**Kick-off: remote dismantling machine**

A decommissioning laboratory wants to cut up and clear plant in cells where nobody can work. It will run its own cutting experiments, and will often change tools and sensors. It needs a tethered, remote-controlled wheeled carrier with a six-axis arm and a gripper, driven from a console outside the cell. Plan for four machines a year.

**What it must do**
- Hold 90 kg in the gripper at full stretch, tools included.
- Reach 2.8 m from the carrier's centre in any direction, and work from the floor to 6 m up.
- Grip pieces up to 90 mm wide, and carry a 230 mm disc cutter.
- Drive at 1.5 km/h.
- Show the operator the work, both from above and at the hand.

**Where it must fit**
- It passes a shield door 1.2 m wide and 2.9 m high.
- The cell floor allows 2.8 t, and is up to 1.5° out of level.
- The site's tether brings 400 V three-phase, 8 kW at most, and data, in a size 24 B industrial connector.
- Expect concrete dust and water spray.

**When things go wrong**
- An emergency stop at the console and one on the machine must both work.
- If power fails, it holds its load and its pose. A person beside it must then be able to lower it without mains.

**Money and means**
Works cost should stay under €350,000 a machine. We have our own machining, fabrication, paint and assembly shops. Nearby suppliers offer castings, forgings, mouldings, extrusions, gear cutting, heat treatment, plating, springs and circuit boards, and the usual catalogue houses deliver within weeks.

The designer's answer:

**Ninety kilograms, three metres out**

The payload at full stretch governs everything behind it. 90 kg weighs 883 N. At 2.8 m from the centre that is 2.5 kN m before the arm weighs anything, on a carrier that must pass a 1.2 m door. So I want little mass in the arm, a lift that rises close to the wheels' middle, and ballast opposite the load.

**Getting high without getting wide**

With hand and forearm level at 6 m, the shoulder must stand at about 5.4 m. A folding boom would take two links of some 2.3 m, and its elbow would swing out behind the carrier in a cell full of plant. A scissor table rises straight, but the slewing joint would have to sit on top of it. I choose a telescopic mast on a slewing turret, with a short jib in front.

The door sets the number of stages. I give the mast 3.2 m of rise, so that at 6 m the jib need stand only 20° up. With two moving stages each stroke would be 1605 mm, and the lamp over the camera would stand at 3.09 m with the mast down. Three strokes of 1070 mm bring it to 2.55 m.

The stages are channels of 10 mm plate, 318, 252 and 186 wide, round a 120 x 200 tube. Each step of 33 a side holds a wall, a 20 mm rail and 3 mm of air. I estimate 7 kN m on every stage at full reach. On roller levels 470 apart that is about 7.5 kN a side. A stalled slew of 2.7 kN m adds 2700/0.140 = 19 kN at the narrowest pair of rails. One roller there would see 27 kN against its 22 kN rating, so that lower level has two in tandem. The rails are 450 HB wear steel. Plastic pads take side loads only.

One 63/45 cylinder lifts the first stage, and leaf chains lift the other two. At its 85 bar relief it pushes 26.5 kN. Taken as a plain 45 mm rod, pinned over 2.79 m, it would buckle at about 54 kN. Its foot is bolted flat, which makes that 54/0.7² = 110 kN.

The 1.2 m jib is a parallelogram, so the arm's mount stays upright and the arm's overhang doesn't load the jib's cylinder. With 300 kg at the tip, the level jib needs about 4.1 kN m. The tight place is the top, at 52°. There the cylinder's lever falls from 243 to 99 mm, and it needs 81 bar of its 90.

Eight 50 mm plates behind the mast weigh 437 kg, centred 0.55 m back. Their 2.3 kN m cancels most of the payload's 2.8 kN m at the arm's full 3.18 m.

**Joints that take a cutter's knocks**

Electric joints would need a reducer and a brake each, and the cutter's shocks would go through the gear teeth. Plain cylinders can't turn an elbow through 270°. Vane actuators need no gears, and a relief valve lets them give way at 230 bar. At 210 bar a vane gives 21 x length x (bore² − hub²)/8:

| Axis | Needs, arm's weight estimated | Gives |
|---|---|---|
| First, load held sideways | 1.87 kN m | 2.33 |
| Shoulder | 1.99 | 2.62 |
| Elbow | 1.08 | 1.31 |
| Wrist pitch | 0.59 | 0.68 |

A single elbow-size vane is too weak for the shoulder, so the shoulder gets two in the same bore and accepts 124° of travel. A small gerotor motor rolls the hand with 135 N m, which holds 90 kg up to 150 mm off its axis.

The housings are titanium grade 2. In the wrist the cover screws leave 9 mm of wall, and 230 bar gives 23 x 45/9 = 115 MPa there. Grade 2 yields at 275 MPa. But the divider also bends at its root, with 23 x 21.5² x 3/15.6² = 131 MPa, so both stresses together, with notch and fatigue, must be worked out before release. Steel could serve too, but weighs 1.7 times as much at the end of a long lever. The price target keeps titanium to the actuators, the base flange, the forearm and its covers. The yoke and cheeks are 7075 aluminium, and the carrier is mostly plain structural steel.

In the gripper a 25 mm piston pulls 7.9 kN. The finger levers turn that into 7900/2 x 21/70 = 1.19 kN at each jaw, and the jaws open to about 100 mm.

**One pump for everything**

A 7.5 kW motor drives a pump of 15 l/min at 210 bar, which is 5.3 kW of oil. The frame 112 drawn is standard at 4 kW, so it needs a maker's 7.5 kW rating, or room for a frame 132. Allowing for losses and 0.5 kW for the 24 V side, the tether carries about 7.5 kW. Two 315 cm³ wheel motors use 14.7 l/min at 1.76 km/h, so driving takes the whole pump. A 13 l accumulator on the jib covers the arm's fast moves. The front wheels drive and the rear ones steer.

Cable chains carry the lines round the slew and up the mast. Over the arm's joints the hoses hang in open loops. That suits a laboratory that rebuilds its tools, though loops can snag and hold dust: their lengths and ties must be settled over every joint's travel. The gripper's lock valve must sit on the hand, so a torn loop drops nothing. The switchgear sits in a closed cabinet with a gasketed door and cools through its walls.

**What four a year allows**

Tooling for castings or forgings would be shared by four machines, so I avoid it. Chassis, turret, mast and jib are mostly cut from plate, bent where needed, and welded. That asks for flat profiles and jig-drilled holes. The ballast is a stack of plasma-cut plates on three studs. Actuator housings are machined from solid, and the shafts are hardened and ground. Slew drive, wheel motors, cylinders, valves, bearings, camera and switchgear are bought.

The weldments are painted first. Then come wheels, slew drive, turret, counterweight and mast stages. The jib goes on after them, so nothing overhangs without ballast. The arm is built and leak-tested joint by joint. Its links are screwed together and then reamed for dowels, so each reamed pair is marked and stays together in service.

**Against the brief**

- *90 kg at full stretch:* to be tested, and missed with smooth pieces. The calculated torque is enough at every axis, but wrist pitch keeps only 13 % for seal friction, and the jib's cylinder 10 % at the top. Cutter and frame count within the 90 kg. A smooth piece held by friction alone needs a coefficient of 883/(2 x 1185) = 0.37; the jaws' vees hold a handle by shape. Wet steel gives about 0.15, so a larger piston and stouter finger levers must give each jaw over 883/(2 x 0.15) = 2.9 kN. Their weight, with the lock valve and a brake for the roll, eats into wrist pitch's 13 %, so its torque must be worked out again.
- *2.8 m all round:* met, 3.18 m with the jib level. The slew turns 340°, and the arm swings sideways into the gap.
- *Floor to 6 m:* met, from a shoulder lowered to 0.74 m up to 6.5 m with hand and forearm level and 7.5 m pointing up.
- *90 mm grip:* met, about 100 mm. *Disc cutter:* met, on its own plate at the hand.
- *1.5 km/h:* met, 1.76.
- *Views:* met at the hand by the wrist's camera, but from above only up to 5.5 m. At 6 m that is missed: the head's pan-and-tilt camera rises to 2.31 + 3.21 = 5.52 m. Another must go on the box over the arm's mount, which the jib lifts to 6.5 m.
- *Changing tools and sensors:* met for tools, whose plates come off with four M8 screws. Socket boxes are drawn on the head and the arm's mount, but which sockets serve added sensors isn't shown, and must be laid down.
- *Door:* met, 1.07 m wide with the turret straight and the tool turned upright, and 2.55 m high with the mast down and the camera level. The box over the arm's mount stands 77 mm out past the right tyre.
- *2.8 t:* met on a budget of 2.44 t, to be weighed.
- *1.5° floor:* to be tested for lifting, and missed for pulling on something fixed. I estimate that it tips at 10° when raised, stretched and loaded, and a switch stops lifting and reaching at 2°. Pulling on something fixed is closer: the mast can pull almost 3.5 kN, and about 3.7 kN would overturn the machine. A load sensor on the jib's cylinder stops lifting and reaching at 110 % of the rated load, about 1 kN. But it hardly feels a level pull, and with the tyres 0.43 m out, one of 3.7 x (3.18 − 0.43)/6 = 1.7 kN at 6 m overturns the machine too. A two-channel sensor of the fixed mast's bending must trip the stop circuit, so that no single failure lets it tip. The leaf chains pull on that mast too, and a side pull also twists it, so the places of the sensor's gauges and a limit for each direction have still to be worked out.
- *Tether:* the 24 B inlet is met. The draw of about 7.5 kW rests on estimated losses and leaves little margin, so it is to be tested.
- *Stops and power failure:* the machine's own stop is drawn, but not shown to end every move; how it shuts off the accumulator's oil must be worked out. The console's is wired in series with it, and is to be tested once the console is designed; either drops the pump and the valve supply. Holding is missed at the hand's roll, and otherwise to be tested: spring brakes hold the front wheels and the slew, but mast, jib, arm and gripper have only trapped oil, which may creep. The roll's gerotor motor always leaks a little and needs a spring brake, and the gripper needs a small accumulator between lock valve and piston; whatever else sinks needs tighter valves or seals. Lowering without mains is missed, and to be tested once changed: the mast comes down by a knob on the lift cylinder, but the jib needs the hand pump, with its valves held over by hand. One person can't do both, so a hand valve that stays as set must lead the pump to the jib's lowering line. It and the mast's knob must be worked from the turret's rear, clear of the load.
- *Dust and spray:* to be tested. Only the arm's controller is radiation-hardened; the carrier's controller and the cameras are replaceable.
- *€350,000:* not costed; parts and shop hours must be priced before release. Cut-plate structures, plate ballast, bought drives and sparing use of titanium serve it.

These changes aren't yet in the model that follows. Besides the points left open above, its release waits for the mast's bending sensor, the third camera, the gripper with its valve and accumulator, the roll's brake, and the lowering by hand; the creep test decides on tighter valves and seals.

design.py (build123d, millimetres) builds the pieces and their assembly, and ends with product, the parts list, where each made piece names the folder of its shop programs. Its other words: bodies: what moves as one, the first standing still; joins: how the copies of a body hold; joints: a tree, each at 0 in the pose drawn; flexible: thin and springy; stops: copies that meet at the end of a range; loops: pins that close a linkage; couples: gears, screws, belts and cables; rolls: how it runs on the floor; cables: drawn only; order: each copy with the way it comes from, and how far; show: about six seconds of the product at work; along: threaded on before the wire is fixed; yearly: how many are made in a year; spec: the ratings, loads, sizes and flows of such a product; drives: what moves each axis; tools: tool points with their payload; unit: two parts of one bought reducer or screw; tolerances: datums, sizes and fits that matter, by piece. Part 1 of 9:

FILE: design.py
"""Tethered mast carrier with a six-axis hydraulic manipulator. x to its right, y forward, origin under the slew axis."""

import math
from functools import cache
from types import SimpleNamespace

from build123d import *


# ---------------------------------------------------------------- pose
SLEW = 7.5
LIFT = 86  # of each mast stage on the one before
JIB_ANGLE = -14
SHOULDER_ANGLE, ELBOW_ANGLE, PITCH_ANGLE, ROLL_ANGLE = 44, -119, -5, 125
GRIP_ANGLE = 12
PAN, TILT = 15, -17

# ---------------------------------------------------------------- stock and fits
SHEET, PLATE, THICK_PLATE = 2, 12, 20
SHEET_RADIUS = 2
RUN = 0.05  # comes off a pin or shaft that turns
SEAT = 0.02  # interference of a pressed piece
EDGE = 0.5
CLEAR = {3: 3.4, 4: 4.5, 5: 5.5, 6: 6.6, 8: 9, 10: 11, 12: 13.5, 16: 17.5, 20: 22}
SINK = {4: (8, 4.5), 5: (9.5, 6), 6: (11, 7), 8: (14, 9), 10: (18, 11), 16: (26, 17)}  # counterbores for ISO 4762
COUNTERSINK = {8: 18.5}  # for ISO 10642
PIN, AXLE, SMALL_PIN = 30, 25, 20
PIN_PLAY = 0.2  # of a pin in a cut hole
PIN_HEAD, CAP = 4, 5
GROMMET, SMALL_GROMMET = 74, 40  # holes for lines through plates
BUSH_SEAT = {PIN: 34, AXLE: 28, SMALL_PIN: 23}

# ---------------------------------------------------------------- chassis
TYRE_D, TYRE_W, RIM_D, TYRE_FIT, TYRE_BAND = 400, 127, 254, 0.08, 5
WIDTH, AXLE_Y = 990, 600
AXLE_Z = TYRE_D / 2
TYRE_X = WIDTH / 2 - TYRE_W
LUGS = 22
DISC_X, DISC, HUB_FLANGE, HUB_FLANGE_D, HUB_PILOT = 445, 10, 15, 150, 80
FLOOR_Z, FLOOR = 65, 50
FLOOR_TOP = FLOOR_Z + FLOOR
FLOOR_X, FLOOR_REAR, FLOOR_FRONT, NOSE_Y = 385, -285, 385, 715
RAIL = 60
LASHING_Y = (-150, 290)
MOTOR_PLATE_X, BOX_TOP, BOX_REAR = 300, 300, 520
WHEEL_MOTOR_D, WHEEL_MOTOR_FLANGE, WHEEL_SHAFT, DRIVE_HUB_X = 125, 18, 32, 395
KINGPIN_X, KNUCKLE, KNUCKLE_H = 290, 70, 127.5
KINGPIN_ROOM = 2  # the pin hangs by its head, and its cap stays clear of the thickest axle plates
AXLE_TOP = 265  # underside of the upper axle plate
AXLE_HALF, AXLE_WEB_X, AXLE_WEB_Y = 45, 200, 30
KNUCKLE_Z = FLOOR_TOP + THICK_PLATE + 0.5
STEER_ARM, STEER_ARM_Z, STEER_ARM_T, STEER_EYE = 130, 190, 20, 27
STEER_SPLAY, STEER = 16, (-36, 45)  # the arms aim near the middle of the front axle: the outer wheel turns 36 to the inner one's 45
STEER_BASE = (-150, -115)  # the cylinder's fixed pin, from the middle of the rear axle
TRACK_ROD_Z = STEER_ARM_Z - PLATE - 0.5
LOW_ARM_Z, HIGH_ARM_Z = TRACK_ROD_Z - STEER_ARM_T - 0.5, STEER_ARM_Z + STEER_ARM_T + STEER_EYE + 1  # they close the forks round the track rod and the cylinder's eye
TRACK_ROD_W, TRACK_RELIEF, TRACK_RELIEF_X = 44, 8, (85, 135)  # it passes the knuckles' corners at full lock
STEER_LUG_T, FLAG_D, FLAG_T, FLAG_R = 15, 48, 5, 17.5  # a screw through each steering pin's flange keeps it in and from turning
TILT_SWITCH_AT, TILT_SWITCH_SCREWS = (-150, 0), [(-37, 0), (37, 0)]  # on the rear axle
IDLE_HUB_X, IDLE_HUB_L, HUB_SEATS = 378, 92, (30, 67)
SPINDLE_THREAD = (138, 164)
BEACON_Y, ROOF_HOLES = -255, [(x, AXLE_Y) for x in (-190, 190)]
CHASSIS_BOX_AT, CHASSIS_BOX_SCREWS = (-20, 500), [(-62, 0), (62, 0)]

# ---------------------------------------------------------------- slew drive
SLEW_H, SLEW_TOP, SLEW_RATIO, WORM_X, WORM_Z, WORM_HALF = 75, 205, 78, 291, 160, 170
SLEW_HALF, SLEW_STOP_W, SLEW_STOP_R = 170, 50, (286, 311)  # degrees either way, to a stop
ENCODER_SHAFT, ENCODER_FLAT, ENCODER_SOCKET = 10, 4, 13
WORM_SOCKET, WORM_SOCKET_PLAY = 22, 0.3  # across flats; worm and motor each run in bearings of their own

# ---------------------------------------------------------------- turret
TURRET_D, TURRET_PLATE = 520, 25
TURRET_TOP = SLEW_TOP + TURRET_PLATE
CHEEK, CHEEK_REAR = 15, -560
DECK_Z, DECK_TOP, DECK_FRONT = 895, 915, -300
WEIGHT_R, WEIGHT_HALF, WEIGHT_FRONT, WEIGHT_PLATE, WEIGHT_PLATES = 700, 400, -565, 50, 8
WEIGHT_Z = DECK_Z - WEIGHT_PLATES * WEIGHT_PLATE
WEIGHT_BOLTS = [(0, -430), (-230, -612), (230, -612)]
SHELF_Z, SHELF, SHELF_X, SHELF_REAR, SHELF_FRONT = 615, 10, 403, -505, -155  # shelf and cover end with the fan's cowl
PUMP_MOTOR_AT, MOTOR_H = (288, -300), 112  # IEC frame 112; its cowl stands 60 off the counterweight, open to the side and below
TERMINAL_BOX = ((-60, 30), (20, 115), (MOTOR_H + 70, MOTOR_H + 165))
MOTOR_FEET = [(x, y) for x in (-95, 95) for y in (-70, 70)]
FILTER_AT, FILTER_SCREWS = (288, -470), [(-75, 0), (75, 0)]
MOTOR_COVER_Z = 858
STOP_AT, STOP_SCREWS = (358, -215), [(-42, 0), (42, 0)]  # in the open, on the motor cover
COVER_SCREWS_Y = (-440, -195)
WEIGHT_NOTCH_X, WEIGHT_NOTCH_Y, WEIGHT_NOTCH_W = 140, -640, 50
TURRET_VALVES_AT, PRESSURE_BLOCK_AT = (-110, 650), (0, 335)  # y, z on the cheeks
TANK_X, TANK_Y, TANK_H = (-200, 250), (-462, -352), 735
EQUIPMENT_X, EQUIPMENT_T, EQUIPMENT_Y, EQUIPMENT_TOP = -246, 8, (-462, -275), 1685
PACK_VALVES_AT, SENSOR_BOX_AT = (-362, 1270), (-350, 1560)  # y, z
TRAY_X, TRAY_Y, TRAY_Z, TRAY_W, TRAY_H, TRAY_L, TRAY_MESH = -316, -195, 1390, 80, 30, 500, 100
TRAY_SCREWS = [(TRAY_Y + y, TRAY_Z + 30) for y in (-10, 10)]
DECK_HOLES = [(-290, -400), (340, -350)]
TANK_FEET = [(TANK_X[0] - 18, -407), (TANK_X[1] + 18, -407)]
COOLER_Y, COOLER_Z = (-466, -307), (1272, 1665)
PANEL_Y, PANEL_Z, PANEL_NOTCH = (-537, -302), 572, (-375, 715)
PANEL_SCREWS = [(-365, -510), (-365, -330)]

# ---------------------------------------------------------------- mast, as lowered
MAST_W = (318, 252, 186, 120)
MAST_FRONT = (165, 65, -35, -135)
MAST_DEPTH = (205, 198, 205)  # the second stage's flanges must clear the brake's ram
MAST_WALL, MAST_RADIUS = 10, 20
MAST_TOP, STAGE_Z, STROKE = 1860, 260, 1070
TUBE_DEPTH, TUBE_WALL = 200, 6
TUBE_TOP, RAIL_W, RAIL_BACK, RAIL_BEVEL = 1730, 20, 48, 4
RAIL_FOOT = TURRET_TOP + 5  # 50 of rail are left under the lower rollers at full lift
FOOT_NOTCH, FOOT_NOTCH_H, FOOT_NOTCH_R = 32, 210, 30  # with the mast down, the slew chain passes behind the last stage's foot by 11
# Stretched and loaded, the head puts 7 kN m on each stage: 7.5 kN a side on levels 470 apart. The stalled slew, 2.7 kN m, adds 10, 13 and 19 kN
# at the lower level of the three channels, so the third has two pairs of rollers there. The pads take side loads only.
ROLLER_D, ROLLER_W, ROLLER_COLLAR, ROLLER_THREAD = 40, 20, 22, 18  # track roller NUKRE 40
ROLLER_LOW, ROLLER_HIGH, ROLLER_TANDEM = 1355, 1825, 66
ROLLER_Z = ((ROLLER_LOW, ROLLER_HIGH), (ROLLER_LOW, ROLLER_HIGH), (ROLLER_LOW, ROLLER_LOW + ROLLER_TANDEM, ROLLER_HIGH))
ROLLER_HOLES = [(way * ((RAIL_W + ROLLER_D) / 2 + RUN), 0) for way in (-1, 1)]
ROLLER_PLATE = (94, 56, 10)
PAD_W, PAD_H, PAD_PLAY, PAD_SHIM = 18, 44, 0.2, 1
PAD_T = (MAST_W[0] - MAST_W[1]) / 2 - RAIL_W - PAD_PLAY - PAD_SHIM
TIE_BACK, TIE_T, TIE_H, TIE_PITCH = 88.5, 15, 40, 22
SHEAVE_R, SHEAVE_W, SHEAVE_Z = 40, 30, 1910
CHAIN_X = (59.5, 21.5)
ANCHOR_T, ANCHOR_LOW, ANCHOR_HIGH, ANCHOR_RISE, ANCHOR_STUD = 25, 310, 1690, 22, 78  # the studs take up 16 of chain either way
ANCHOR_REACH = MAST_FRONT[0] - MAST_FRONT[1] - SHEAVE_R - MAST_WALL / 2
OVERRUN = 3  # so far past its stroke, a chain-hung stage's anchor lugs meet the lower tie of the stage before
MAST_STOP_Z = ANCHOR_LOW + ANCHOR_T + STROKE + OVERRUN
TIE_Z = ((1715,), *2 * [(MAST_STOP_Z + TIE_H / 2, 1755)])
CLOSER_X, CLOSER_BACK, CLOSER_T, CLOSER_RADIUS, CLOSER_Z = (45, 79, 41), 92, 6, 10, (STAGE_Z, MAST_STOP_Z - 8)  # the ram and the anchor lugs pass between them
RAM_Y, RAM_PIN_Z, RAM_LUG_X, RAM_LUG_NOSE, RAM_PLATE_W, RAM_PLATE_H = 112, 1950, 32, 30, 190, 120
GUIDE_BAR_Z, GUIDE_BAR_Y = (1200, 1760), (70, 290)
GUIDE_ARM_Z, GUIDE_ARM_T, GUIDE_ARM_SCREWS_X = (1000, 1750), 25, (-265, -205)
GUIDE_X = (-305, -174)
FRONT_GUIDE = SimpleNamespace(web=286, edges=(215, 215), z=(470, 1790), screw=245)
REAR_GUIDE = SimpleNamespace(web=11, edges=(62, 29), z=(628, 1793))  # it rides on the third stage; its right edge passes between the rollers' nuts
FRONT_COVER_Z, FRONT_COVER_HALF, FRONT_COVER_DEPTH = (462, 1830), 110, 120
FRONT_COVER_SCREWS = [(x, z) for x in (-121, 121) for z in (500, 1140, 1780)]
WIRE_SENSOR_Z, WIRE_SENSOR_H = 1650, 90
WIRE_Y, WIRE_LUG_Z, WIRE_LUG_T, WIRE_HOLE = 190, RAM_PIN_Z - 18, 6, 6.6  # the sensor's wire rises plumb to the second stage

# ---------------------------------------------------------------- cable chains
# The mast chain hangs from the front guide to the third stage: over 2140 of travel its bend rises from 549 to 1619, and stays below its fixed end.
# The head chain stands on the third stage and arches over to the head: over 1070 its rear leg shortens from 589 to 54.
# Both are drawn stiff; the links that lowering rolls into their bends are left out inside the rear guide
LINK_PITCH, LINK_H, CHAIN_W, CHAIN_BAND, CHAIN_PIN = 42, 40, 110, 8, 20
CHAIN_LEFT, CHAIN_END_Z = -298, (1034, 1142)
MAST_CHAIN = SimpleNamespace(front=205, rear=37, bend_z=635, front_top=1880, rear_top=CHAIN_END_Z[0], screw_z=1700)
HEAD_CHAIN = SimpleNamespace(front=MAST_CHAIN.rear, rear=-160, bend_z=1835, front_foot=CHAIN_END_Z[1], rear_foot=1250)
# The slew chain's bend moves half as far as the turret: 89 degrees back and 81 on
SLEW_CHAIN = SimpleNamespace(radius=370, width=100, low=146, bend=135, start=87, turn=186, pitch=60, links=28)  # 11 inside a tyre at full lock
TOW_ARM_T, TOW_BAR_X, TOW_BAR_Z, TOW_BAR_T, TOW_HALF = 6, (-12, 28), 443, 10, 60

# ---------------------------------------------------------------- head, as lowered
TUBE_AT, TUBE_D, TUBE_T, TUBE_LEFT = (-320, 1835), 150, 8, -290
CAP_PLATE = 10
SADDLE_X = MAST_W[3] / 2 - PLATE
JIB_X, JIB_GAP = 330, 84
JIB_PIN, LINK_PIN = (-195, 1960), (-253, 1698)
HEAD_DECK_Z, HEAD_DECK, HEAD_DECK_X, HEAD_DECK_Y = 1968, 10, (-165, 130), (-395, -100)
POST_X = (-130, 112)
HOOD_TOP, HOOD_RADIUS, HOOD_SCREWS_X = 2112, 30, (-120, 85)
BULKHEAD_X, BULKHEAD_Z = (-90, 130), 1915
BULKHEAD_UNIONS = [(x, BULKHEAD_Z) for x in (-45, 0, 45, 90)]
SOCKET_BOX_AT, HEAD_BOX_AT, HEAD_DECK_HOLE = (-228, -378), (-20, -250), (-20, -159)
CAMERA_ARM_ROOT, PAN_AT, CAMERA_ARM_W, CAMERA_ARM_H, CAMERA_ARM_MITRE = (-215, -320), (-322, -62), 60, 50, 60
CAMERA_BLOCK_H, CAMERA_BLOCK_L = 30, 70  # it holds the arm 14 over the head chain's arch when the mast is down
TILT_H, CRADLE_R = 75, 98
CAMERA_L, CAMERA_W, CAMERA_H = 480, 135, 140
CAMERA_RIBS = (54, 70, 86)

# ---------------------------------------------------------------- jib
JIB_L, JIB_RANGE = 1200, (-62, 52)
BEAM_W, BEAM_T, BOSS_D = 80, 6, 60
BEAM_TOP = [(0, 40), (945, 105), (JIB_L, 40)]
BEAM_BOTTOM = [(0, -50), (900, 12), (JIB_L, -45)]
ROD_PIN = (960, -35)
LINK_W = 70
VESSEL_D, VESSEL_X, VESSEL_UP, VESSEL_CLAMPS = 210, (30, 600), 120, (190, 505)
CLAMP_EAR, CLAMP_GAP = 124, 3
TILT_SENSOR_AT = (420, 25)

# ---------------------------------------------------------------- tip frame, with the jib at JIB_ANGLE and the mast lowered
TIP_Y, TIP_PLATE, TIP_X, TIP_Z = 1102, 15, (-150, 420), (1345, 1690)
BOX_X, BOX_Y, BOX_H = (-172, 572), (1025, 1265), 372
BOX_SCREWS_X, TIP_SHELF_HOLES = (-100, 150, 500), [(205, 1056), (205, 1215)]
TIP_VALVES_AT, TIP_SOCKETS_AT = (-20, 1585), (10, 1410)
ARM_AT, ARM_HOLE = (200, 1507), 70

# ---------------------------------------------------------------- cabinet
CABINET_W, CABINET_H, CABINET_BACK, CABINET_DEPTH, DOOR_DEPTH, DOOR_GAP, LIP = 800, 1000, -470, 235, 17, 3, 65
END_LIP, GASKET_W, GASKET_INSET = 35, 18, (44, 14)
DOOR_Y = CABINET_BACK - CABINET_DEPTH - DOOR_GAP - DOOR_DEPTH
CABINET_BOLTS = [(-300, -520), (300, -520), (-120, -650), (120, -650)]
CABINET_GLANDS = [(-340, 1840), (-340, 1000), (340, 1000)]
GLAND, HOOD_GLAND = 50, 32  # metric gland threads, IEC 60423
DOOR_EARTH_AT, PLATE_EARTH_AT = (-320, 1260), (-290, 1440)
DUCT_Y, DUCT_Z, DUCT = -635, (975, 1700), 40
LEFT_DUCT_SCREWS, RIGHT_DUCT_SCREWS = [(DUCT_Y, z) for z in (1005, 1330, 1565, 1690)], [(DUCT_Y, z) for z in (1200, 1555)]
EARTH_BAR_AT, EARTH_BAR_SCREWS = (-592, 1370), [(-96, 0), (96, 0)]
FAN_AT, FAN_SCREWS = (-640, 1753), [(u, v) for u in (-31, 31) for v in (-31, 31)]
LAMPS = [(-150, 1705), (0, 1705), (150, 1705), (-75, 1565), (75, 1565)]
SWITCH_AT, LOCK_AT, INLET_AT = (0, 1435), (370, 1420), (0, 1243)
LEGEND, LEGENDS = (36, 12, 1), [*[(x, z + 26) for x, z in LAMPS], (SWITCH_AT[0], SWITCH_AT[1] + 46), (INLET_AT[0], INLET_AT[1] + 88), (LAMPS[1][0], 1805)]
CONTROL_HOLE = 22.3  # IEC 60947-5-1, 22 mm controls
INLET_SCREWS = [(x, z) for x in (-16, 16) for z in (-65, 65)]  # industrial connector, size 24 B
HINGE_Z, HINGE_D = (1100, 1730), 10
MOUNT_BOSSES, MOUNT_BOSS_H = [(x, z) for x in (-280, 280) for z in (1000, 1830)], 20
DIN_RAIL_Z, DIN_RAIL_L = (1720, 1530, 1090), 560  # IEC 60715, 35 x 7.5
CABINET_BOARDS = [(-170, 1310), (0, 1310), (170, 1310)]
BAR_Z, BAR_H, BAR_END, BAR_POST_Y = 1995, 60, -1095, -505
POST_W, POST_L, ROOF_PLATE, ROOF_PLATE_W = 50, 60, 10, 120
BAR_BOLTS = [(BAR_POST_Y + y, BAR_Z + z) for y in (-20, 20) for z in (-18, 18)]
POST_BOLTS = [(POST_W / 2 + x, BAR_POST_Y + y) for x in (-15, 15) for y in (-20, 20)]

# ---------------------------------------------------------------- valves and boards
MANIFOLD_L, MANIFOLD_W, MANIFOLD_H, STATIONS = 190, 80, 55, (-50, 0, 50)
MANIFOLD_BOLTS = [(-84, -28), (84, 28)]
PORT, PORT_PITCH, PORT_THREAD, PORT_DEPTH = 12, 1.5, 15, 36  # ISO 9974 ports, M12 x 1.5
GALLERY_Y, GALLERY_Z, WORK_PORT_Z, TEE_X = 14, 18, 36, 74  # 28 between the ports leaves room for a spanner
VALVE_BOLTS, VALVE_H = [(-15.5, -20.25), (15.5, -20.25), (-16.25, 20.25), (16.25, 20.25)], 48  # ISO 4401 size 03
LOCK_VALVE_H, RELIEF_H = 40, 40
MAST_BAR, SLEW_BAR, JIB_BAR, SHOCK_BAR = 85, 110, 90, 230  # settings of the port reliefs
VALVE_P, VALVE_T, VALVE_A, VALVE_B, VALVE_PORT = (10.4, 1.25), (-10.4, 1.25), (0, -7.55), (0, 9.95), 6
FEED_SPOT, FEED_SPOT_DEPTH = 7, 1.3  # the spot face on which each slanted drill starts, inside the valve's O-ring
SERVO_BOLTS, SERVO_PORT, SERVO_H, SERVO_L = [(u, v) for u in (-23, 23) for v in (-9, 9)], 15, 27, 56
BOARD_L, BOARD_W, BOARD_T, SPACER_H = 120, 80, 1.6, 10
BOARD_HOLES = [(u, v) for u in (-55, 55) for v in (-35, 35)]
SUPPLY_TERMINAL, BUS_TERMINAL, COIL_TERMINALS = (-38, 33), (37, 33), [(x, -33) for x in range(-40, 41, 16)]
BOX_BOARDS, ARM_CONTROLLER_AT = [(-50, 1145), (100, 1145)], (400, 1145)

# ---------------------------------------------------------------- arm
# A vane gives 21 N/mm2 x length x (bore^2 - hub^2) / 8: 2330, 1310 and 680 N m. The first axis lies level, and lifts the load sideways.
FIRST = SimpleNamespace(bore=120, hub=62, length=84, outside=162, circle=139, screw=8, cord=2.5, journal=50, bearing=(80, 24, 19),
                        mouth=85, spacer=60, vane=14, root=16, vane_screw=6, hexagon=43, cheek=15, nose=29, end_screw=10, cap=66, lead=255, fillet=9.5, screws=12, key_back=3)
LARGE = SimpleNamespace(bore=104, hub=55, length=64, outside=144, circle=124, screw=8, depth=21, cord=2.5, journal=40, bearing=(68, 19, 14.5),
                        mouth=72, spacer=50, vane=12, root=15, vane_screw=5, hexagon=34, cheek=20, nose=20, end_screw=10, cap=56, lead=270, fillet=7.5, foot=120,
                        screws=12, washer=15, sink=(16, 10.5), key_back=7)
SMALL = SimpleNamespace(bore=90, hub=47, length=44, outside=120, circle=104, screw=6, depth=18, cord=2, journal=35, bearing=(62, 18, 14),
                        mouth=65, spacer=45, vane=12, root=13, vane_screw=5, hexagon=30, cheek=15, nose=15, end_screw=8, cap=46, lead=0, fillet=7.5, foot=64,
                        screws=14, washer=12, sink=(12.5, 9.5), key_back=3)
# At 210 bar a large cover puts 13.8 kN on each M8, tightened to 27, and a small one 8.6 kN on each M6, tightened to 16; the washers bear with 240 and 205 N/mm2.
COVER_WASHER = 1.6
SPIGOT, COVER_WALL, LEAD_HOLE, DIVIDER_ANGLE = 6, 12, 4.5, 10
STRIP, SQUEEZE, STRIP_PLUG = 3, 0.5, 6  # the seals in vanes, dividers and at the hub's ends are 3 deep, and stand 0.5 proud of their faces
OIL_SEAL_H, OIL_SEAL_W, DUST_SEAT = 4, 4, 1.5
SEAL_LIP, SEAL_ROOT = 4, 0.4  # the wall behind the oil seal bends with 50 N/mm2
HUB_GAP, TIP_GAP = 0.2, 0.15  # a single vane's oil pushes the hub 0.09 aside; the seals bridge both gaps
DIVIDER_RELIEF = 0.2  # at each end, so that a cover seats on its flange alone; the divider's seal bridges it
DRAIN, VENT, VENT_PITCH, VENT_THREAD = 4.2, 5, 0.8, 8  # the drain's mouth is tapped M5 for a vent plug
HEXAGON_FIT, SHAFT_FILLET = 0.04, 3
KEY_PLAY, KEY_PLACE = 0.04, 0.015  # of a vane in its slot, and how closely each flank is held
FORK_PLAY = 0.2  # of a housing between two ears; the screws draw the ears in before the dowels' holes are reamed
SMALL_PORT, SMALL_PORT_THREAD, SMALL_PORT_DEPTH, OILWAY = 8, 8, 10.5, 3.5  # ISO 9974 ports, M8 x 1
SHIM = 0.5  # between a shaft's end and its cap; chosen on assembly, it sets the taper bearings' preload
FIRST_CAP_T, FIRST_CAP_SINK = 12, 6  # the first axis' taper bearings push on these caps with 21 kN; the sunk head stays 2 under the shoulder's tang
for size in (FIRST, LARGE, SMALL):
    size.cover = COVER_WALL + size.bearing[1] + 8 - (size is SMALL)  # from the chamber to the cover's outer face
    size.half = size.length / 2 + size.cover + 1  # from the middle to a cheek
FIRST_D, TANG_W, TANG_H, TANG_ROOT = 172, 104, 76, 78
COVER_DOWEL_CIRCLE, COVER_DOWEL_GRIP, COVER_DOWEL_DEPTH = 144, 12, 18  # two dowels a cover take the first housing's torque; their holes are reamed together
TANG_SCREWS = [(x, z) for x in (86, 103) for z in (-8, 8)]
TANG_DOWELS, TANG_DOWEL, DOWEL = [(95, z) for z in (-24, 24)], 16, 8  # two dowels a side carry the links' moments about all three axes; their holes are reamed together
CROSS_D, CROSS_ANGLE, CROSS_Z, CROSS_GROOVE, CROSS_FLOOR = 3, 21, 28, 4, 24.5  # the drillings through the shoulder's hub
WRIST_SCREWS, WRIST_DOWELS = [(x, z) for x in (42, 56) for z in (-7, 7)], [(49, z) for z in (-20, 20)]
BASE_FLANGE, BASE_T, BASE_BOLTS = 197, 20, 165  # arm mount: 4 x M12 on a 165 square
BASE_DOWELS, BASE_PILOT_H, COLLAR_D, COLLAR_SEAL = [(0, y) for y in (-88, 88)], 3, 62, (80, 8)
BASE_SLOT_L, BASE_SLOT_DEPTH = 11, 14  # the first dowel locates the arm, and the second clocks it in a slot
BASE_BEARING_BORE, BASE_BEARING_RACE, BASE_BEARING_D, BASE_BEARING_H, YOKE_T, EAR_T = 115, 178, 240, 28, 20, 15
BEARING_SHIM, BEARING_SHIM_STOCK = 2.5, 3  # ground to suit, between 2.2 and 2.8
UPPER_ARM, KNEE, UPPER_HALF = 660, (360, 105), 76
WEB_X, WEB_HALF = (135, 345), 72
WEB_SCREWS = [(x, y) for x in (147, 240, 333) for y in (-58, 58)]
FOREARM, FOREARM_T, FOREARM_WALL, FOREARM_BULGE = 420, 84, 10, 73
FOREARM_SCREWS = [(x, way * y) for x, y in ((160, 68), (250, 68), (FOREARM - 85, 63)) for way in (-1, 1)]
FOREARM_BOX_X, FOREARM_PORT_X = 215, FOREARM - 84
WRIST, WRIST_HALF, WRIST_CAMERA_AT = 180, 45, (58, 135)
ROLL_OUT = 60  # from the yaw axis to the zero of the roll's and the hand's sizes
ROLL_Z, ROLL_D, ROLL_FLOOR, ROLL_MOTOR_L = (32, 145), 132, 16, 100
ROLL_PAD_Y, ROLL_PAD_Z, ROLL_PORT_Y, ROLL_PORT_DEPTH = 58, 132, 32, 7  # the servo valve's flat, and the ports in the motor's face
ROLL_SHAFT, ROLL_RESOLVER_D, ROLL_RESOLVER_H, ROLL_RESOLVER_Z, ROLL_LEAD_ANGLE = 16, 40, 7, 136, 247.5
ROLL_BEARING_D, ROLL_BEARING_H, ROLL_MOTOR_D, ROLL_FLANGE = 95, 15, 84, 12
HAND_D, HAND_FLATS, HAND_PORT_FLATS = 90, 72, 84
HAND_Z = ROLL_Z[1] + ROLL_BEARING_H + ROLL_FLANGE
HAND_L, HAND_BORE, HAND_ROD, HAND_STROKE = 47, 25, 12, 17
HAND_BOLTS, HAND_DOWELS = [(x, y) for x in (-26, 26) for y in (-26, 26)], [(0, y) for y in (-29, 29)]
TOOL_BOLTS, TOOL_DOWELS = [(x, HAND_Z + z) for x in (-15, 15) for z in (10, 38)], [(x, HAND_Z + 24) for x in (-15, 15)]
TOOL_DOWEL_HOLE = 8.1  # any tool plate goes on any hand
FINGER_T, FINGER_LINK, FINGER_LINK_T, FINGER_PIN, DRIVE_PIN_X = 20, 70, 5, 8, 11
FINGER_LINK_Z = FINGER_T / 2 + 0.5
HARD_ZONE = 16  # round the inner link's slot, where the drive pin bears
INNER_PIVOT, OUTER_PIVOT = (32, HAND_Z + HAND_L + 29), (52, HAND_Z + HAND_L + 19)
JAW_BACK, JAW_L, JAW_VEE = 20, 85, 50
INSERT_FOOT, INSERT_T, INSERT_SEAT, INSERT_SCREWS_Z = 20, 12, 4.5, (30, 72)

# ---------------------------------------------------------------- tool on the hand: x across it, z along the hand
TOOL_T, WRIST_BAR_T = 12, 8
TOOL_FRAME = [(45, 173, 5), (-155, 173, 8), (-190, 410, 40), (-320, 515, 30), (-280, 565, 30), (-195, 565, 40), (-82, 395, 50), (-72, 240, 15), (45, 222, 5)]
TOOL_SLOTS = [(((-108, 255), (-122, 350)), 22), (((-165, 462), (-250, 520)), 30)]
TOOL_LEG = [(-135, 380, 8), (-95, 380, 10), (-28, 495, 30), (-195, 750, 15), (-250, 700, 15), (-112, 505, 20), (-135, 440, 20)]
TOOL_ARM = [(-138, 390, 6), (-138, 435, 6), (-315, 402, 15), (-358, 472, 10), (-398, 455, 10), (-332, 362, 20)]
LEG_BOLTS, ARM_BOLTS = [(-112, 393), (-121, 432)], [(-150, 412), (-180, 410)]
PAD_POSTS = [(-208, 718), (-370, 445)]
CUTTER_PLATE = [(-30, 173, 5), (135, 173, 10), (135, 300, 10), (85, 300, 10), (55, 228, 15), (-30, 222, 5)]
CUTTER_BOLTS = [(110, 235), (110, 280)]
CUTTER_AT, CUTTER_LEAN, CUTTER_D = (98, -85, 488), 68, 255
CUTTER_FEED = 258  # in the disc's plane: it is fed sideways off the plates, where it leads cups, frame and motor by 80


# ================================================================ sketches and features
LOW = (Align.CENTER, Align.CENTER, Align.MIN)
HIGH = (Align.CENTER, Align.CENTER, Align.MAX)
FLIP = Rot(180, 0, 0)
RIGHT_LEFT = (Pos(), Rot(0, 0, 180))


def level(z):
    return Pos(0, 0, z)


def side(x):
    """The upright plane at x: its own x is y, its own y is z, and it faces +x."""
    return Location(Plane.YZ.offset(x))


def rear(y):
    """The upright plane at y: its own x is x, its own y is z, and it faces -y."""
    return Location(Plane.XZ.offset(-y))


def polar(r, angle):
    return r * math.cos(math.radians(angle)), r * math.sin(math.radians(angle))


def ring(d, count, start=0):
    return [polar(d / 2, start + 360 * k / count) for k in range(count)]


def spots(place, points, flip=False):
    """Places at the points of a plane, facing its way or, flipped, the other."""
    return [place * Pos(*p) * (FLIP if flip else Pos()) for p in points]


def symmetric(*corners):
    return [*corners, *[(-c[0], *c[1:]) for c in reversed(corners) if c[0]]]


def outline(*corners):
    """A face through corners (x, y) or (x, y, radius)."""
    with BuildSketch() as sketch:
        Polygon(*[c[:2] for c in corners], align=None)
        for x, y, radius in (c for c in corners if len(c) > 2):
            fillet(sketch.vertices().sort_by_distance((x, y, 0))[0], radius)
    return sketch.sketch


def oblong(xs, ys, radius=0):
    return outline(*[(x, y, radius)[:3 if radius else 2] for x, y in ((xs[0], ys[0]), (xs[1], ys[0]), (xs[1], ys[1]), (xs[0], ys[1]))])


def folded(points, thick, radius):
    """The section of a bent sheet: one face runs through the points, and the metal lies to its left. A third number in a point is that bend's inside radius."""
    line = [Vector(*p[:2]) for p in points]
    ways = [(b - a).normalized() for a, b in zip(line, line[1:])]
    lefts = [Vector(-w.Y, w.X) for w in ways]
    near, far = [tuple(line[0])[:2]], [tuple(line[0] + lefts[0] * thick)[:2]]
    for k in range(1, len(line) - 1):
        inside = points[k][2] if len(points[k]) > 2 else radius
        turns_left = ways[k - 1].cross(ways[k]).Z > 0
        across = line[k] + (lefts[k - 1] + lefts[k]) * (thick / (1 + lefts[k - 1].dot(lefts[k])))
        near.append((line[k].X, line[k].Y, inside + thick * turns_left))
        far.append((across.X, across.Y, inside + thick * (not turns_left)))
    return outline(*near, tuple(line[-1])[:2], tuple(line[-1] + lefts[-1] * thick)[:2], *reversed(far))


def stepped(start, outside, inside=(), edge=EDGE):
    """The half section of a round piece from z = start: steps (diameter, up to z), outside and inside, with its outer corners chamfered."""
    def stairs(steps):
        starts = [start, *[z for _, z in steps]]
        return [p for (d, z), z0 in zip(steps, starts) for p in ((d / 2, z0), (d / 2, z))]
    points = [Vector(*p) for p in stairs(outside) + stairs(inside or [(0, outside[-1][1])])[::-1]]
    corners = []
    for a, b, c in zip([points[-1], *points], points, [*points[1:], points[0]]):
        broken = edge and b.X > 0 and (b - a).cross(c - b).Z > 0 and min((b - a).length, (c - b).length) > 2 * edge
        corners += [b + (a - b).normalized() * edge, b + (c - b).normalized() * edge] if broken else [b]
    return Plane.XZ * outline(*[(p.X, p.Y) for p in corners])


def hexagon(across, turn=0):
    return outline(*ring(across / math.cos(math.radians(30)), 6, turn))


def raise_(face, z0, z1, place=Pos(), mode=Mode.ADD):
    """Extrudes a face from z0 to z1 of the place."""
    extrude(place * level(z0) * face, z1 - z0, dir=Plane(place).z_dir, mode=mode)


def boss(place, points, d, height):
    with Locations(*spots(place, points)):
        Cylinder(d / 2, height, align=LOW)


def drill(place, points, d, depth, flip=False):
    """Holes into the plane at place; flipped, they go the way that it faces."""
    with Locations(*spots(place, points, flip)):
        Cylinder(d / 2, depth, align=HIGH, mode=Mode.SUBTRACT)


def counterbore(place, points, thread, depth, flip=False):
    drill(place, points, CLEAR[thread], depth, flip)
    drill(place, points, *SINK[thread], flip)


def block(xs, ys, zs, radius=0, mode=Mode.ADD):
    raise_(oblong(xs, ys, radius), *zs, mode=mode)


def both(half):
    return -half, half


def moved(points, x=0, y=0):
    return [(p[0] + x, p[1] + y) for p in points]


def heading(a, b):
    return math.degrees(math.atan2(b[1] - a[1], b[0] - a[0]))


MIDDLE = [(0, 0)]
SLEW_INNER_BOLTS, SLEW_OUTER_BOLTS = ring(330, 16, 11.25), ring(470, 16, 11.25)
WHEEL_BOLTS, WHEEL_MOTOR_BOLTS = ring(120, 5, 90), ring(160, 4, 45)
YOKE_BOLTS, ROLL_OUTER_BOLTS, ROLL_INNER_BOLTS, ROLL_MOTOR_BOLTS = ring(217, 12), ring(83, 8), ring(45, 8, 22.5), ring(54, 4, 45)
COVER_DOWELS = ring(COVER_DOWEL_CIRCLE, 2, 45)
CHASSIS_VALVES_AT = (0, 615)
STEER_EYE_AT = polar(STEER_ARM, STEER_SPLAY - 90)
STEER_FLAG_AT = polar(STEER_ARM - FLAG_R, STEER_SPLAY - 90)
STEER_PIN_AT = (KINGPIN_X + STEER_EYE_AT[0], STEER_EYE_AT[1])
TIP_PIN = tuple(a + b for a, b in zip(JIB_PIN, polar(JIB_L, JIB_ANGLE)))
TIP_LINK_PIN = tuple(a + b for a, b in zip(LINK_PIN, polar(JIB_L, JIB_ANGLE)))
SLEW_CHAIN_SCREWS = [polar(SLEW_CHAIN.radius + r, SLEW_CHAIN.start + 2) for r in (-25, 25)]
KNEE_ANGLE, ELBOW_LEAD = heading((0, 0), KNEE), heading(KNEE, (UPPER_ARM, 0))


# ================================================================ pins
def headed_pin(d, grip):
    """A pin with a head below z = 0; a cap and an M8 screw hold its other end."""
    with BuildPart() as part:
        revolve(stepped(-PIN_HEAD, [(d + 8, 0), (d - RUN, grip)], edge=1))
        drill(level(grip), MIDDLE, 8, 20)
    return part.part


def flanged_pin(grip):
    """It hangs from its flange at z = 0, whose screw lies toward +y."""
    with BuildPart() as part:
        revolve(stepped(-grip, [(SMALL_PIN - RUN, 0), (FLAG_D, FLAG_T)], edge=1))
        drill(level(FLAG_T), [(0, FLAG_R)], CLEAR[6], FLAG_T)
    return part.part


def end_cap(d, thread):
    with BuildPart() as part:
        revolve(stepped(0, [(d, CAP)], [(CLEAR[thread], CAP)]))
    return part.part


KINGPIN_GRIP = AXLE_TOP + THICK_PLATE - FLOOR_TOP + KINGPIN_ROOM
JIB_GRIP = JIB_GAP + 2 * PLATE + 0.4
LINK_GRIP = JIB_GRIP + 2 * THICK_PLATE + 2
ROD_GRIP = BEAM_W + 1  # the cap stays clear of the widest welded beam
RAM_GRIP = 2 * (RAM_LUG_X + PLATE) + 0.4
AXLE_GRIPS = [2 * x + SHEAVE_W + 1 for x in CHAIN_X]
STEER_GRIPS = (STEER_ARM_Z + STEER_ARM_T - LOW_ARM_Z, HIGH_ARM_Z + STEER_ARM_T - LOW_ARM_Z, STEER_EYE + 2 * STEER_LUG_T + 1)


@cache
def make_kingpin():
    return headed_pin(PIN, KINGPIN_GRIP)


@cache
def make_jib_pin():
    return headed_pin(PIN, JIB_GRIP)


@cache
def make_link_pin():
    return headed_pin(PIN, LINK_GRIP)


def make_rod_pin():
    return headed_pin(PIN, ROD_GRIP)


def make_ram_pin():
    return headed_pin(AXLE, RAM_GRIP)


def make_long_axle():
    return headed_pin(AXLE, AXLE_GRIPS[0])


def make_short_axle():
    return headed_pin(AXLE, AXLE_GRIPS[1])


def make_track_pin():
    return flanged_pin(STEER_GRIPS[0])


def make_steering_pin():
    return flanged_pin(STEER_GRIPS[1])


def make_steering_base_pin():
    return flanged_pin(STEER_GRIPS[2])


@cache
def make_pin_cap():
    return end_cap(PIN + 8, 8)


@cache
def make_small_pin_cap():
    return end_cap(AXLE + 7, 8)


# ================================================================ chassis
def make_floor_plate():
    with BuildPart() as part:
        extrude(outline(*symmetric((180, -AXLE_Y - AXLE_HALF, 10), (180, FLOOR_REAR, 100), (FLOOR_X, FLOOR_REAR), (FLOOR_X, FLOOR_FRONT), (335, FLOOR_FRONT, 15), (335, NOSE_Y + 10, 15))), FLOOR)
        drill(level(FLOOR), MIDDLE, 160, FLOOR)  # lets water and oil out of the slew ring
        drill(level(FLOOR), SLEW_INNER_BOLTS, 16, FLOOR)
        drill(level(FLOOR), SLEW_CHAIN_SCREWS, 6, 20)
        drill(level(FLOOR), moved(CHASSIS_BOX_SCREWS, *CHASSIS_BOX_AT), 5, 14)
    return part.part


@cache
def make_side_rail():
    with BuildPart() as part:
        block(both(RAIL / 2), (FLOOR_REAR, FLOOR_FRONT), (0, RAIL))
        drill(level(RAIL), [(0, BEACON_Y)], 10, 25)
    return part.part


@cache
def make_lashing_lug():
    with BuildPart() as part:
        extrude(outline(*symmetric((22, 0), (22, 50, 18))), PLATE)
        drill(level(PLATE), [(0, 28)], 18, PLATE)
    return part.part


@cache
def make_motor_plate():
    with BuildPart() as part:
        extrude(outline((FLOOR_FRONT, FLOOR_TOP), (NOSE_Y, FLOOR_TOP), (NOSE_Y, BOX_TOP), (BOX_REAR, BOX_TOP, 30), (FLOOR_FRONT, FLOOR_TOP + 20)), THICK_PLATE)
        face = Pos(AXLE_Y, AXLE_Z, THICK_PLATE)
        drill(face, MIDDLE, WHEEL_MOTOR_D + 0.4, THICK_PLATE)
        drill(face, WHEEL_MOTOR_BOLTS, 12, THICK_PLATE)
    return part.part


def make_front_wall():
    with BuildPart() as part:
        block(both(MOTOR_PLATE_X), (FLOOR_TOP, BOX_TOP - PLATE), (0, PLATE))
    return part.part


def make_motor_roof():
    with BuildPart() as part:
        block(both(MOTOR_PLATE_X), (BOX_REAR + 15, NOSE_Y), (0, PLATE))
        drill(level(PLATE), moved(MANIFOLD_BOLTS, *CHASSIS_VALVES_AT), 8, PLATE)
        drill(level(PLATE), ROOF_HOLES, GROMMET, PLATE)  # hoses to the wheel motors
    return part.part


def axle_plate():
    with BuildPart() as part:
        block(both(KINGPIN_X + AXLE_HALF - 5), both(AXLE_HALF), (0, THICK_PLATE), 38)
        drill(level(THICK_PLATE), [(u, 0) for u in both(KINGPIN_X)], PIN + PIN_PLAY, THICK_PLATE)
    return part.part


def make_lower_axle_plate():
    return axle_plate()


def make_upper_axle_plate():
    with BuildPart() as part:
        add(axle_plate())
        drill(level(THICK_PLATE), moved(TILT_SWITCH_SCREWS, *TILT_SWITCH_AT), 5, THICK_PLATE)
    return part.part


@cache
def make_steering_lug():
    """Two on the axle's rear web make the fork for the cylinder's fixed eye; the origin is on its pin."""
    web = -STEER_BASE[1] - AXLE_WEB_Y - PLATE / 2
    with BuildPart() as part:
        extrude(outline((-50, web), (-24, -28, 24), (24, -28, 22), (24, web)), STEER_LUG_T)
        drill(level(STEER_LUG_T), MIDDLE, SMALL_PIN, STEER_LUG_T)
        drill(level(STEER_LUG_T), [(0, FLAG_R)], 6, STEER_LUG_T)
    return part.part


def make_slew_stop():
    """Stands on the floor plate behind the slew ring."""
    with BuildPart() as part:
        block(both(SLEW_STOP_W / 2), [-r for r in SLEW_STOP_R[::-1]], (0, TURRET_TOP + THICK_PLATE - FLOOR_TOP))
    return part.part


@cache
def make_axle_web():
    with BuildPart() as part:
        block(both(AXLE_WEB_X), (FLOOR_TOP + THICK_PLATE, AXLE_TOP), (0, PLATE))
    return part.part


# ================================================================ steering and wheels
@cache
def make_knuckle():
    """A square bar on the kingpin, with a socket for the spindle."""
    with BuildPart() as part:
        block(both(KNUCKLE / 2), both(KNUCKLE / 2), (0, KNUCKLE_H))
        drill(level(KNUCKLE_H), MIDDLE, PIN + 1, KNUCKLE_H)
        drill(level(KNUCKLE_H), MIDDLE, BUSH_SEAT[PIN], 30)
        drill(level(0), MIDDLE, BUSH_SEAT[PIN], 30, flip=True)
        drill(side(KNUCKLE / 2), [(0, AXLE_Z - KNUCKLE_Z)], 20.5, 10)
    return part.part


@cache
def make_spindle():
    """z = 0 on the knuckle. Seats for the seal and the 32008 and 32005 bearings, and an M20 end."""
    hub = IDLE_HUB_X - KINGPIN_X - KNUCKLE / 2
    with BuildPart() as part:
        revolve(stepped(-8, [(20.3, 0), (50, hub + 11), (40, hub + 33), (32, hub + 60), (25, hub + 80), (16, SPINDLE_THREAD[0]), (20, SPINDLE_THREAD[1])]))
    return part.part


@cache
def make_steering_arm():
    """Three on the right knuckle and two, turned over, on the left: each eye lies between two of them."""
    with BuildPart() as part:
        nose = [(*tuple((Rot(0, 0, STEER_SPLAY) * Pos(x, -STEER_ARM - 27)).position)[:2], 24) for x in both(26)]
        extrude(outline(*nose, *symmetric((KNUCKLE / 2 - 5, -KNUCKLE / 2))), STEER_ARM_T)
        drill(level(STEER_ARM_T), [STEER_EYE_AT], SMALL_PIN, STEER_ARM_T)
        drill(level(STEER_ARM_T), [STEER_FLAG_AT], 6, STEER_ARM_T)
    return part.part


def make_track_rod():
    eye_x, edge, (near, far) = STEER_PIN_AT[0], TRACK_ROD_W / 2, TRACK_RELIEF_X
    half = (far - near) / 2
    relief = outline(*symmetric((half, edge - TRACK_RELIEF, 30), (half + 3 * TRACK_RELIEF, edge)))
    with BuildPart() as part:
        with BuildSketch():
            SlotCenterToCenter(2 * eye_x, TRACK_ROD_W)
            with Locations(*[(x, 0) for x in both(eye_x - near - half)]):
                add(relief, mode=Mode.SUBTRACT)
        extrude(amount=PLATE)
        drill(level(PLATE), [(x, 0) for x in both(eye_x)], BUSH_SEAT[SMALL_PIN], PLATE)
    return part.part


@cache
def make_idle_hub():
    flange = DISC_X - IDLE_HUB_X
    with BuildPart() as part:
        revolve(stepped(0, [(90, flange - HUB_FLANGE), (HUB_FLANGE_D, flange), (HUB_PILOT, IDLE_HUB_L)], [(72, 8), (68 - SEAT, HUB_SEATS[0]), (60, 45), (41, HUB_SEATS[1]), (47 - SEAT, 84), (54, IDLE_HUB_L)]))
        drill(level(flange), WHEEL_BOLTS, 12, HUB_FLANGE)
    return part.part


@cache
def make_grease_cap():
    with BuildPart() as part:
        revolve(stepped(-7, [(54 + 4 * SEAT, 0), (72, 14), (62, 28)], [(46, 22), (0, 28)], edge=1))
    return part.part


@cache
def make_drive_hub():
    flange, end = DISC_X - DRIVE_HUB_X, DISC_X + DISC - DRIVE_HUB_X
    with BuildPart() as part:
        revolve(stepped(0, [(65, flange - HUB_FLANGE), (HUB_FLANGE_D, flange), (HUB_PILOT, end)], [(WHEEL_SHAFT, end)]))
        block((0, WHEEL_SHAFT / 2 + 3.3), both(5), (0, end), mode=Mode.SUBTRACT)  # DIN 6885 keyway, 10 wide
        drill(level(flange), WHEEL_BOLTS, 12, HUB_FLANGE)
    return part.part


@cache
def make_wheel_rim():
    """z = 0 at the tyre's inner face. The disc lies against the step inside. The tyre's seat is knurled, which is not drawn."""
    disc = DISC_X - TYRE_X
    with BuildPart() as part:
        revolve(stepped(4, [(RIM_D + TYRE_FIT, TYRE_W - 2)], [(RIM_D - 20, disc - 10), (RIM_D - 44, disc), (RIM_D - 34, disc + 24), (RIM_D - 24, TYRE_W - 2)], edge=2))
    return part.part


@cache
def make_wheel_disc():
    with BuildPart() as part:
        Cylinder((RIM_D - 34.4) / 2, DISC, align=LOW)
        drill(level(DISC), MIDDLE, HUB_PILOT + 0.3, DISC)
        drill(level(DISC), WHEEL_BOLTS, CLEAR[12], DISC)
        drill(level(DISC), ring(170, 5, 126), 14, DISC)
    return part.part


# ================================================================ turret
def make_turret_plate():
    with BuildPart() as part:
        Cylinder(TURRET_D / 2, TURRET_PLATE, align=LOW)
        top = level(TURRET_PLATE)
        drill(top, SLEW_OUTER_BOLTS, CLEAR[16], TURRET_PLATE)
        drill(top, [(0, RAM_Y)], CLEAR[20], TURRET_PLATE)
        drill(top, [(0, -40)], 90, TURRET_PLATE)
    return part.part


def make_slew_dog():
    """It lies on the turret plate in front of the mast; at each end of the slew one flank lies flat on the stop."""
    short = math.radians(180 - SLEW_HALF)
    flank = [(r * math.tan(short) - SLEW_STOP_W / 2 / math.cos(short), r) for r in SLEW_STOP_R]
    with BuildPart() as part:
        extrude(outline(*symmetric((flank[0][0], MAST_FRONT[0] + 15), *flank)), THICK_PLATE)
    return part.part

def turret_cheek(tapped):
    with BuildPart() as part:
        extrude(outline((145, TURRET_TOP), (145, 470, 30), (-10, 640, 60), (-10, 780, 30), (-200, DECK_Z), (CHEEK_REAR, DECK_Z), (CHEEK_REAR, 560, 30), (-265, 470, 60), (-180, TURRET_TOP)), CHEEK)
        for points, thread in tapped:
            drill(level(CHEEK), points, thread, CHEEK)
    return part.part


def make_left_cheek():
    return turret_cheek([(moved([(-u, v) for u, v in MANIFOLD_BOLTS], *TURRET_VALVES_AT), 8)])


def make_right_cheek():
    return turret_cheek([(moved([(-v, u) for u, v in VALVE_BOLTS], *PRESSURE_BLOCK_AT), 5)])


def rounded_back(front):
    """The counterweight's and the deck's outline: an arc about the slew axis, closed by the given corners."""
    y = -math.sqrt(WEIGHT_R ** 2 - WEIGHT_HALF ** 2)
    with BuildSketch() as sketch:
        with BuildLine():
            ThreePointArc((-WEIGHT_HALF, y), (0, -WEIGHT_R), (WEIGHT_HALF, y))
            Polyline((WEIGHT_HALF, y), *symmetric(*front), (-WEIGHT_HALF, y))
        make_face()
    return sketch.sketch


def make_deck():
    thick, half = DECK_TOP - DECK_Z, MAST_W[0] / 2
    with BuildPart() as part:
        extrude(rounded_back([(WEIGHT_HALF, DECK_FRONT), (half, DECK_FRONT), (half - 45, TANK_Y[1] + 4)]), thick)
        top = level(thick)
        drill(top, WEIGHT_BOLTS, 20, thick)
        drill(top, CABINET_BOLTS + TANK_FEET, 10, thick)
        drill(top, PANEL_SCREWS, 6, thick)
        drill(top, DECK_HOLES, GROMMET, thick)  # cables and hoses
        drill(top, [(210, -400)], 45, thick)  # suction line
    return part.part


def weight_plate():
    tongue = MAST_W[0] / 2 - 6
    with BuildPart() as part:
        extrude(rounded_back([(WEIGHT_HALF, WEIGHT_FRONT), (tongue, WEIGHT_FRONT), (tongue, TANK_Y[1])]), WEIGHT_PLATE)
        drill(level(WEIGHT_PLATE), WEIGHT_BOLTS, CLEAR[20], WEIGHT_PLATE)
    return part.part


@cache
def make_weight_plate():
    return weight_plate()


def make_notched_weight_plate():
    with BuildPart() as part:
        add(weight_plate())
        for x in both(WEIGHT_NOTCH_X):
            block((x - WEIGHT_NOTCH_W / 2, x + WEIGHT_NOTCH_W / 2), (-WEIGHT_R, WEIGHT_NOTCH_Y), (0, WEIGHT_PLATE), mode=Mode.SUBTRACT)
    return part.part


LIFTING_EYE = Rot(0, 0, 12) * rear(-WEIGHT_R) * Pos(0, WEIGHT_PLATE / 2)


def make_eye_weight_plate():
    with BuildPart() as part:
        add(weight_plate())
        drill(LIFTING_EYE, MIDDLE, 16, 36)
    return part.part


def make_motor_shelf():
    with BuildPart() as part:
        block((MAST_W[0] / 2 + CHEEK, SHELF_X), (SHELF_REAR, SHELF_FRONT), (0, SHELF))
        drill(level(SHELF), moved(MOTOR_FEET, *PUMP_MOTOR_AT), CLEAR[10], SHELF)
        drill(level(SHELF), moved(FILTER_SCREWS, *FILTER_AT), 8, SHELF)
        drill(side(SHELF_X), [(y, SHELF / 2) for y in COVER_SCREWS_Y], 5, 14)
    return part.part


def make_motor_cover():
    """Bent over the pump motor, open at both ends for its air and notched for its terminal box; drawn in x and z, along -y from the shelf's front."""
    with BuildPart() as part:
        extrude(folded([(SHELF_X + SHEET, SHELF_Z - 8), (SHELF_X + SHEET, MOTOR_COVER_Z, 10), (MAST_W[0] / 2 + CHEEK + 4, MOTOR_COVER_Z)], SHEET, SHEET_RADIUS), SHELF_FRONT - SHELF_REAR)
        block((0, PUMP_MOTOR_AT[0] + TERMINAL_BOX[0][1] + 3), (SHELF_Z, DECK_Z), (0, SHELF_FRONT - PUMP_MOTOR_AT[1] - TERMINAL_BOX[1][0] + 3), mode=Mode.SUBTRACT)
        drill(side(SHELF_X + SHEET), [(SHELF_Z + SHELF / 2, SHELF_FRONT - y) for y in COVER_SCREWS_Y], CLEAR[5], SHEET)
        drill(rear(MOTOR_COVER_Z - SHEET), [(STOP_AT[0], SHELF_FRONT - STOP_AT[1] + y) for y, _ in STOP_SCREWS], CLEAR[5], SHEET)
    return part.part


def make_panel_cover():
    """The yellow cover of the ground controls; drawn in x and z, along -y from its front edge."""
    front, length = PANEL_Y[1], PANEL_Y[1] - PANEL_Y[0]
    with BuildPart() as part:
        extrude(folded([(-330, DECK_Z), (-WEIGHT_HALF, DECK_Z), (-WEIGHT_HALF, PANEL_Z)], SHEET, 4), length)
        block((-WEIGHT_HALF, -WEIGHT_HALF + SHEET), (PANEL_Z, PANEL_NOTCH[1]), (0, front - PANEL_NOTCH[0]), mode=Mode.SUBTRACT)
        drill(rear(DECK_Z - SHEET), [(x, front - y) for x, y in PANEL_SCREWS], CLEAR[6], SHEET)
        drill(side(-WEIGHT_HALF + SHEET), [(z, front - y) for y, z in JUNCTION_SCREWS], CLEAR[5], SHEET)
    return part.part


JUNCTION_AT, JUNCTION_LUG = (-460, 760), (123, 95)
JUNCTION_SCREWS = moved([(-55, JUNCTION_LUG[1]), JUNCTION_LUG], *JUNCTION_AT)
COOLER_SCREWS = [(350, COOLER_Z[0] + 60), (350, COOLER_Z[1] - 60)]


def make_cooler_cover():
    """Drawn in plan, up from its lower edge; the flanges lie on the cooler's sides."""
    y0, y1 = COOLER_Y[0] - SHEET, COOLER_Y[1] + SHEET
    with BuildPart() as part:
        extrude(folded([(TANK_X[1] + 70, y0), (WEIGHT_HALF, y0), (WEIGHT_HALF, y1), (TANK_X[1] + 70, y1)], SHEET, SHEET_RADIUS), COOLER_Z[1] - COOLER_Z[0])
        drill(rear(COOLER_Y[1]), moved(COOLER_SCREWS, y=-COOLER_Z[0]), CLEAR[5], SHEET)
    return part.part


SENSOR_BOX_SCREWS = moved([(0, -75), (0, 75)], *SENSOR_BOX_AT)


def make_equipment_plate():
    """Stands on the deck beside the tank."""
    (y0, y1) = EQUIPMENT_Y
    with BuildPart() as part:
        extrude(outline((y0, DECK_TOP), (DECK_FRONT, DECK_TOP), (y1, DECK_TOP + 110, 30), (y1, EQUIPMENT_TOP, 15), (y0, EQUIPMENT_TOP, 15)), EQUIPMENT_T)
        drill(level(EQUIPMENT_T), moved([(v, u) for u, v in MANIFOLD_BOLTS], *PACK_VALVES_AT), 8, EQUIPMENT_T)
        drill(level(EQUIPMENT_T), SENSOR_BOX_SCREWS, 5, EQUIPMENT_T)
    return part.part
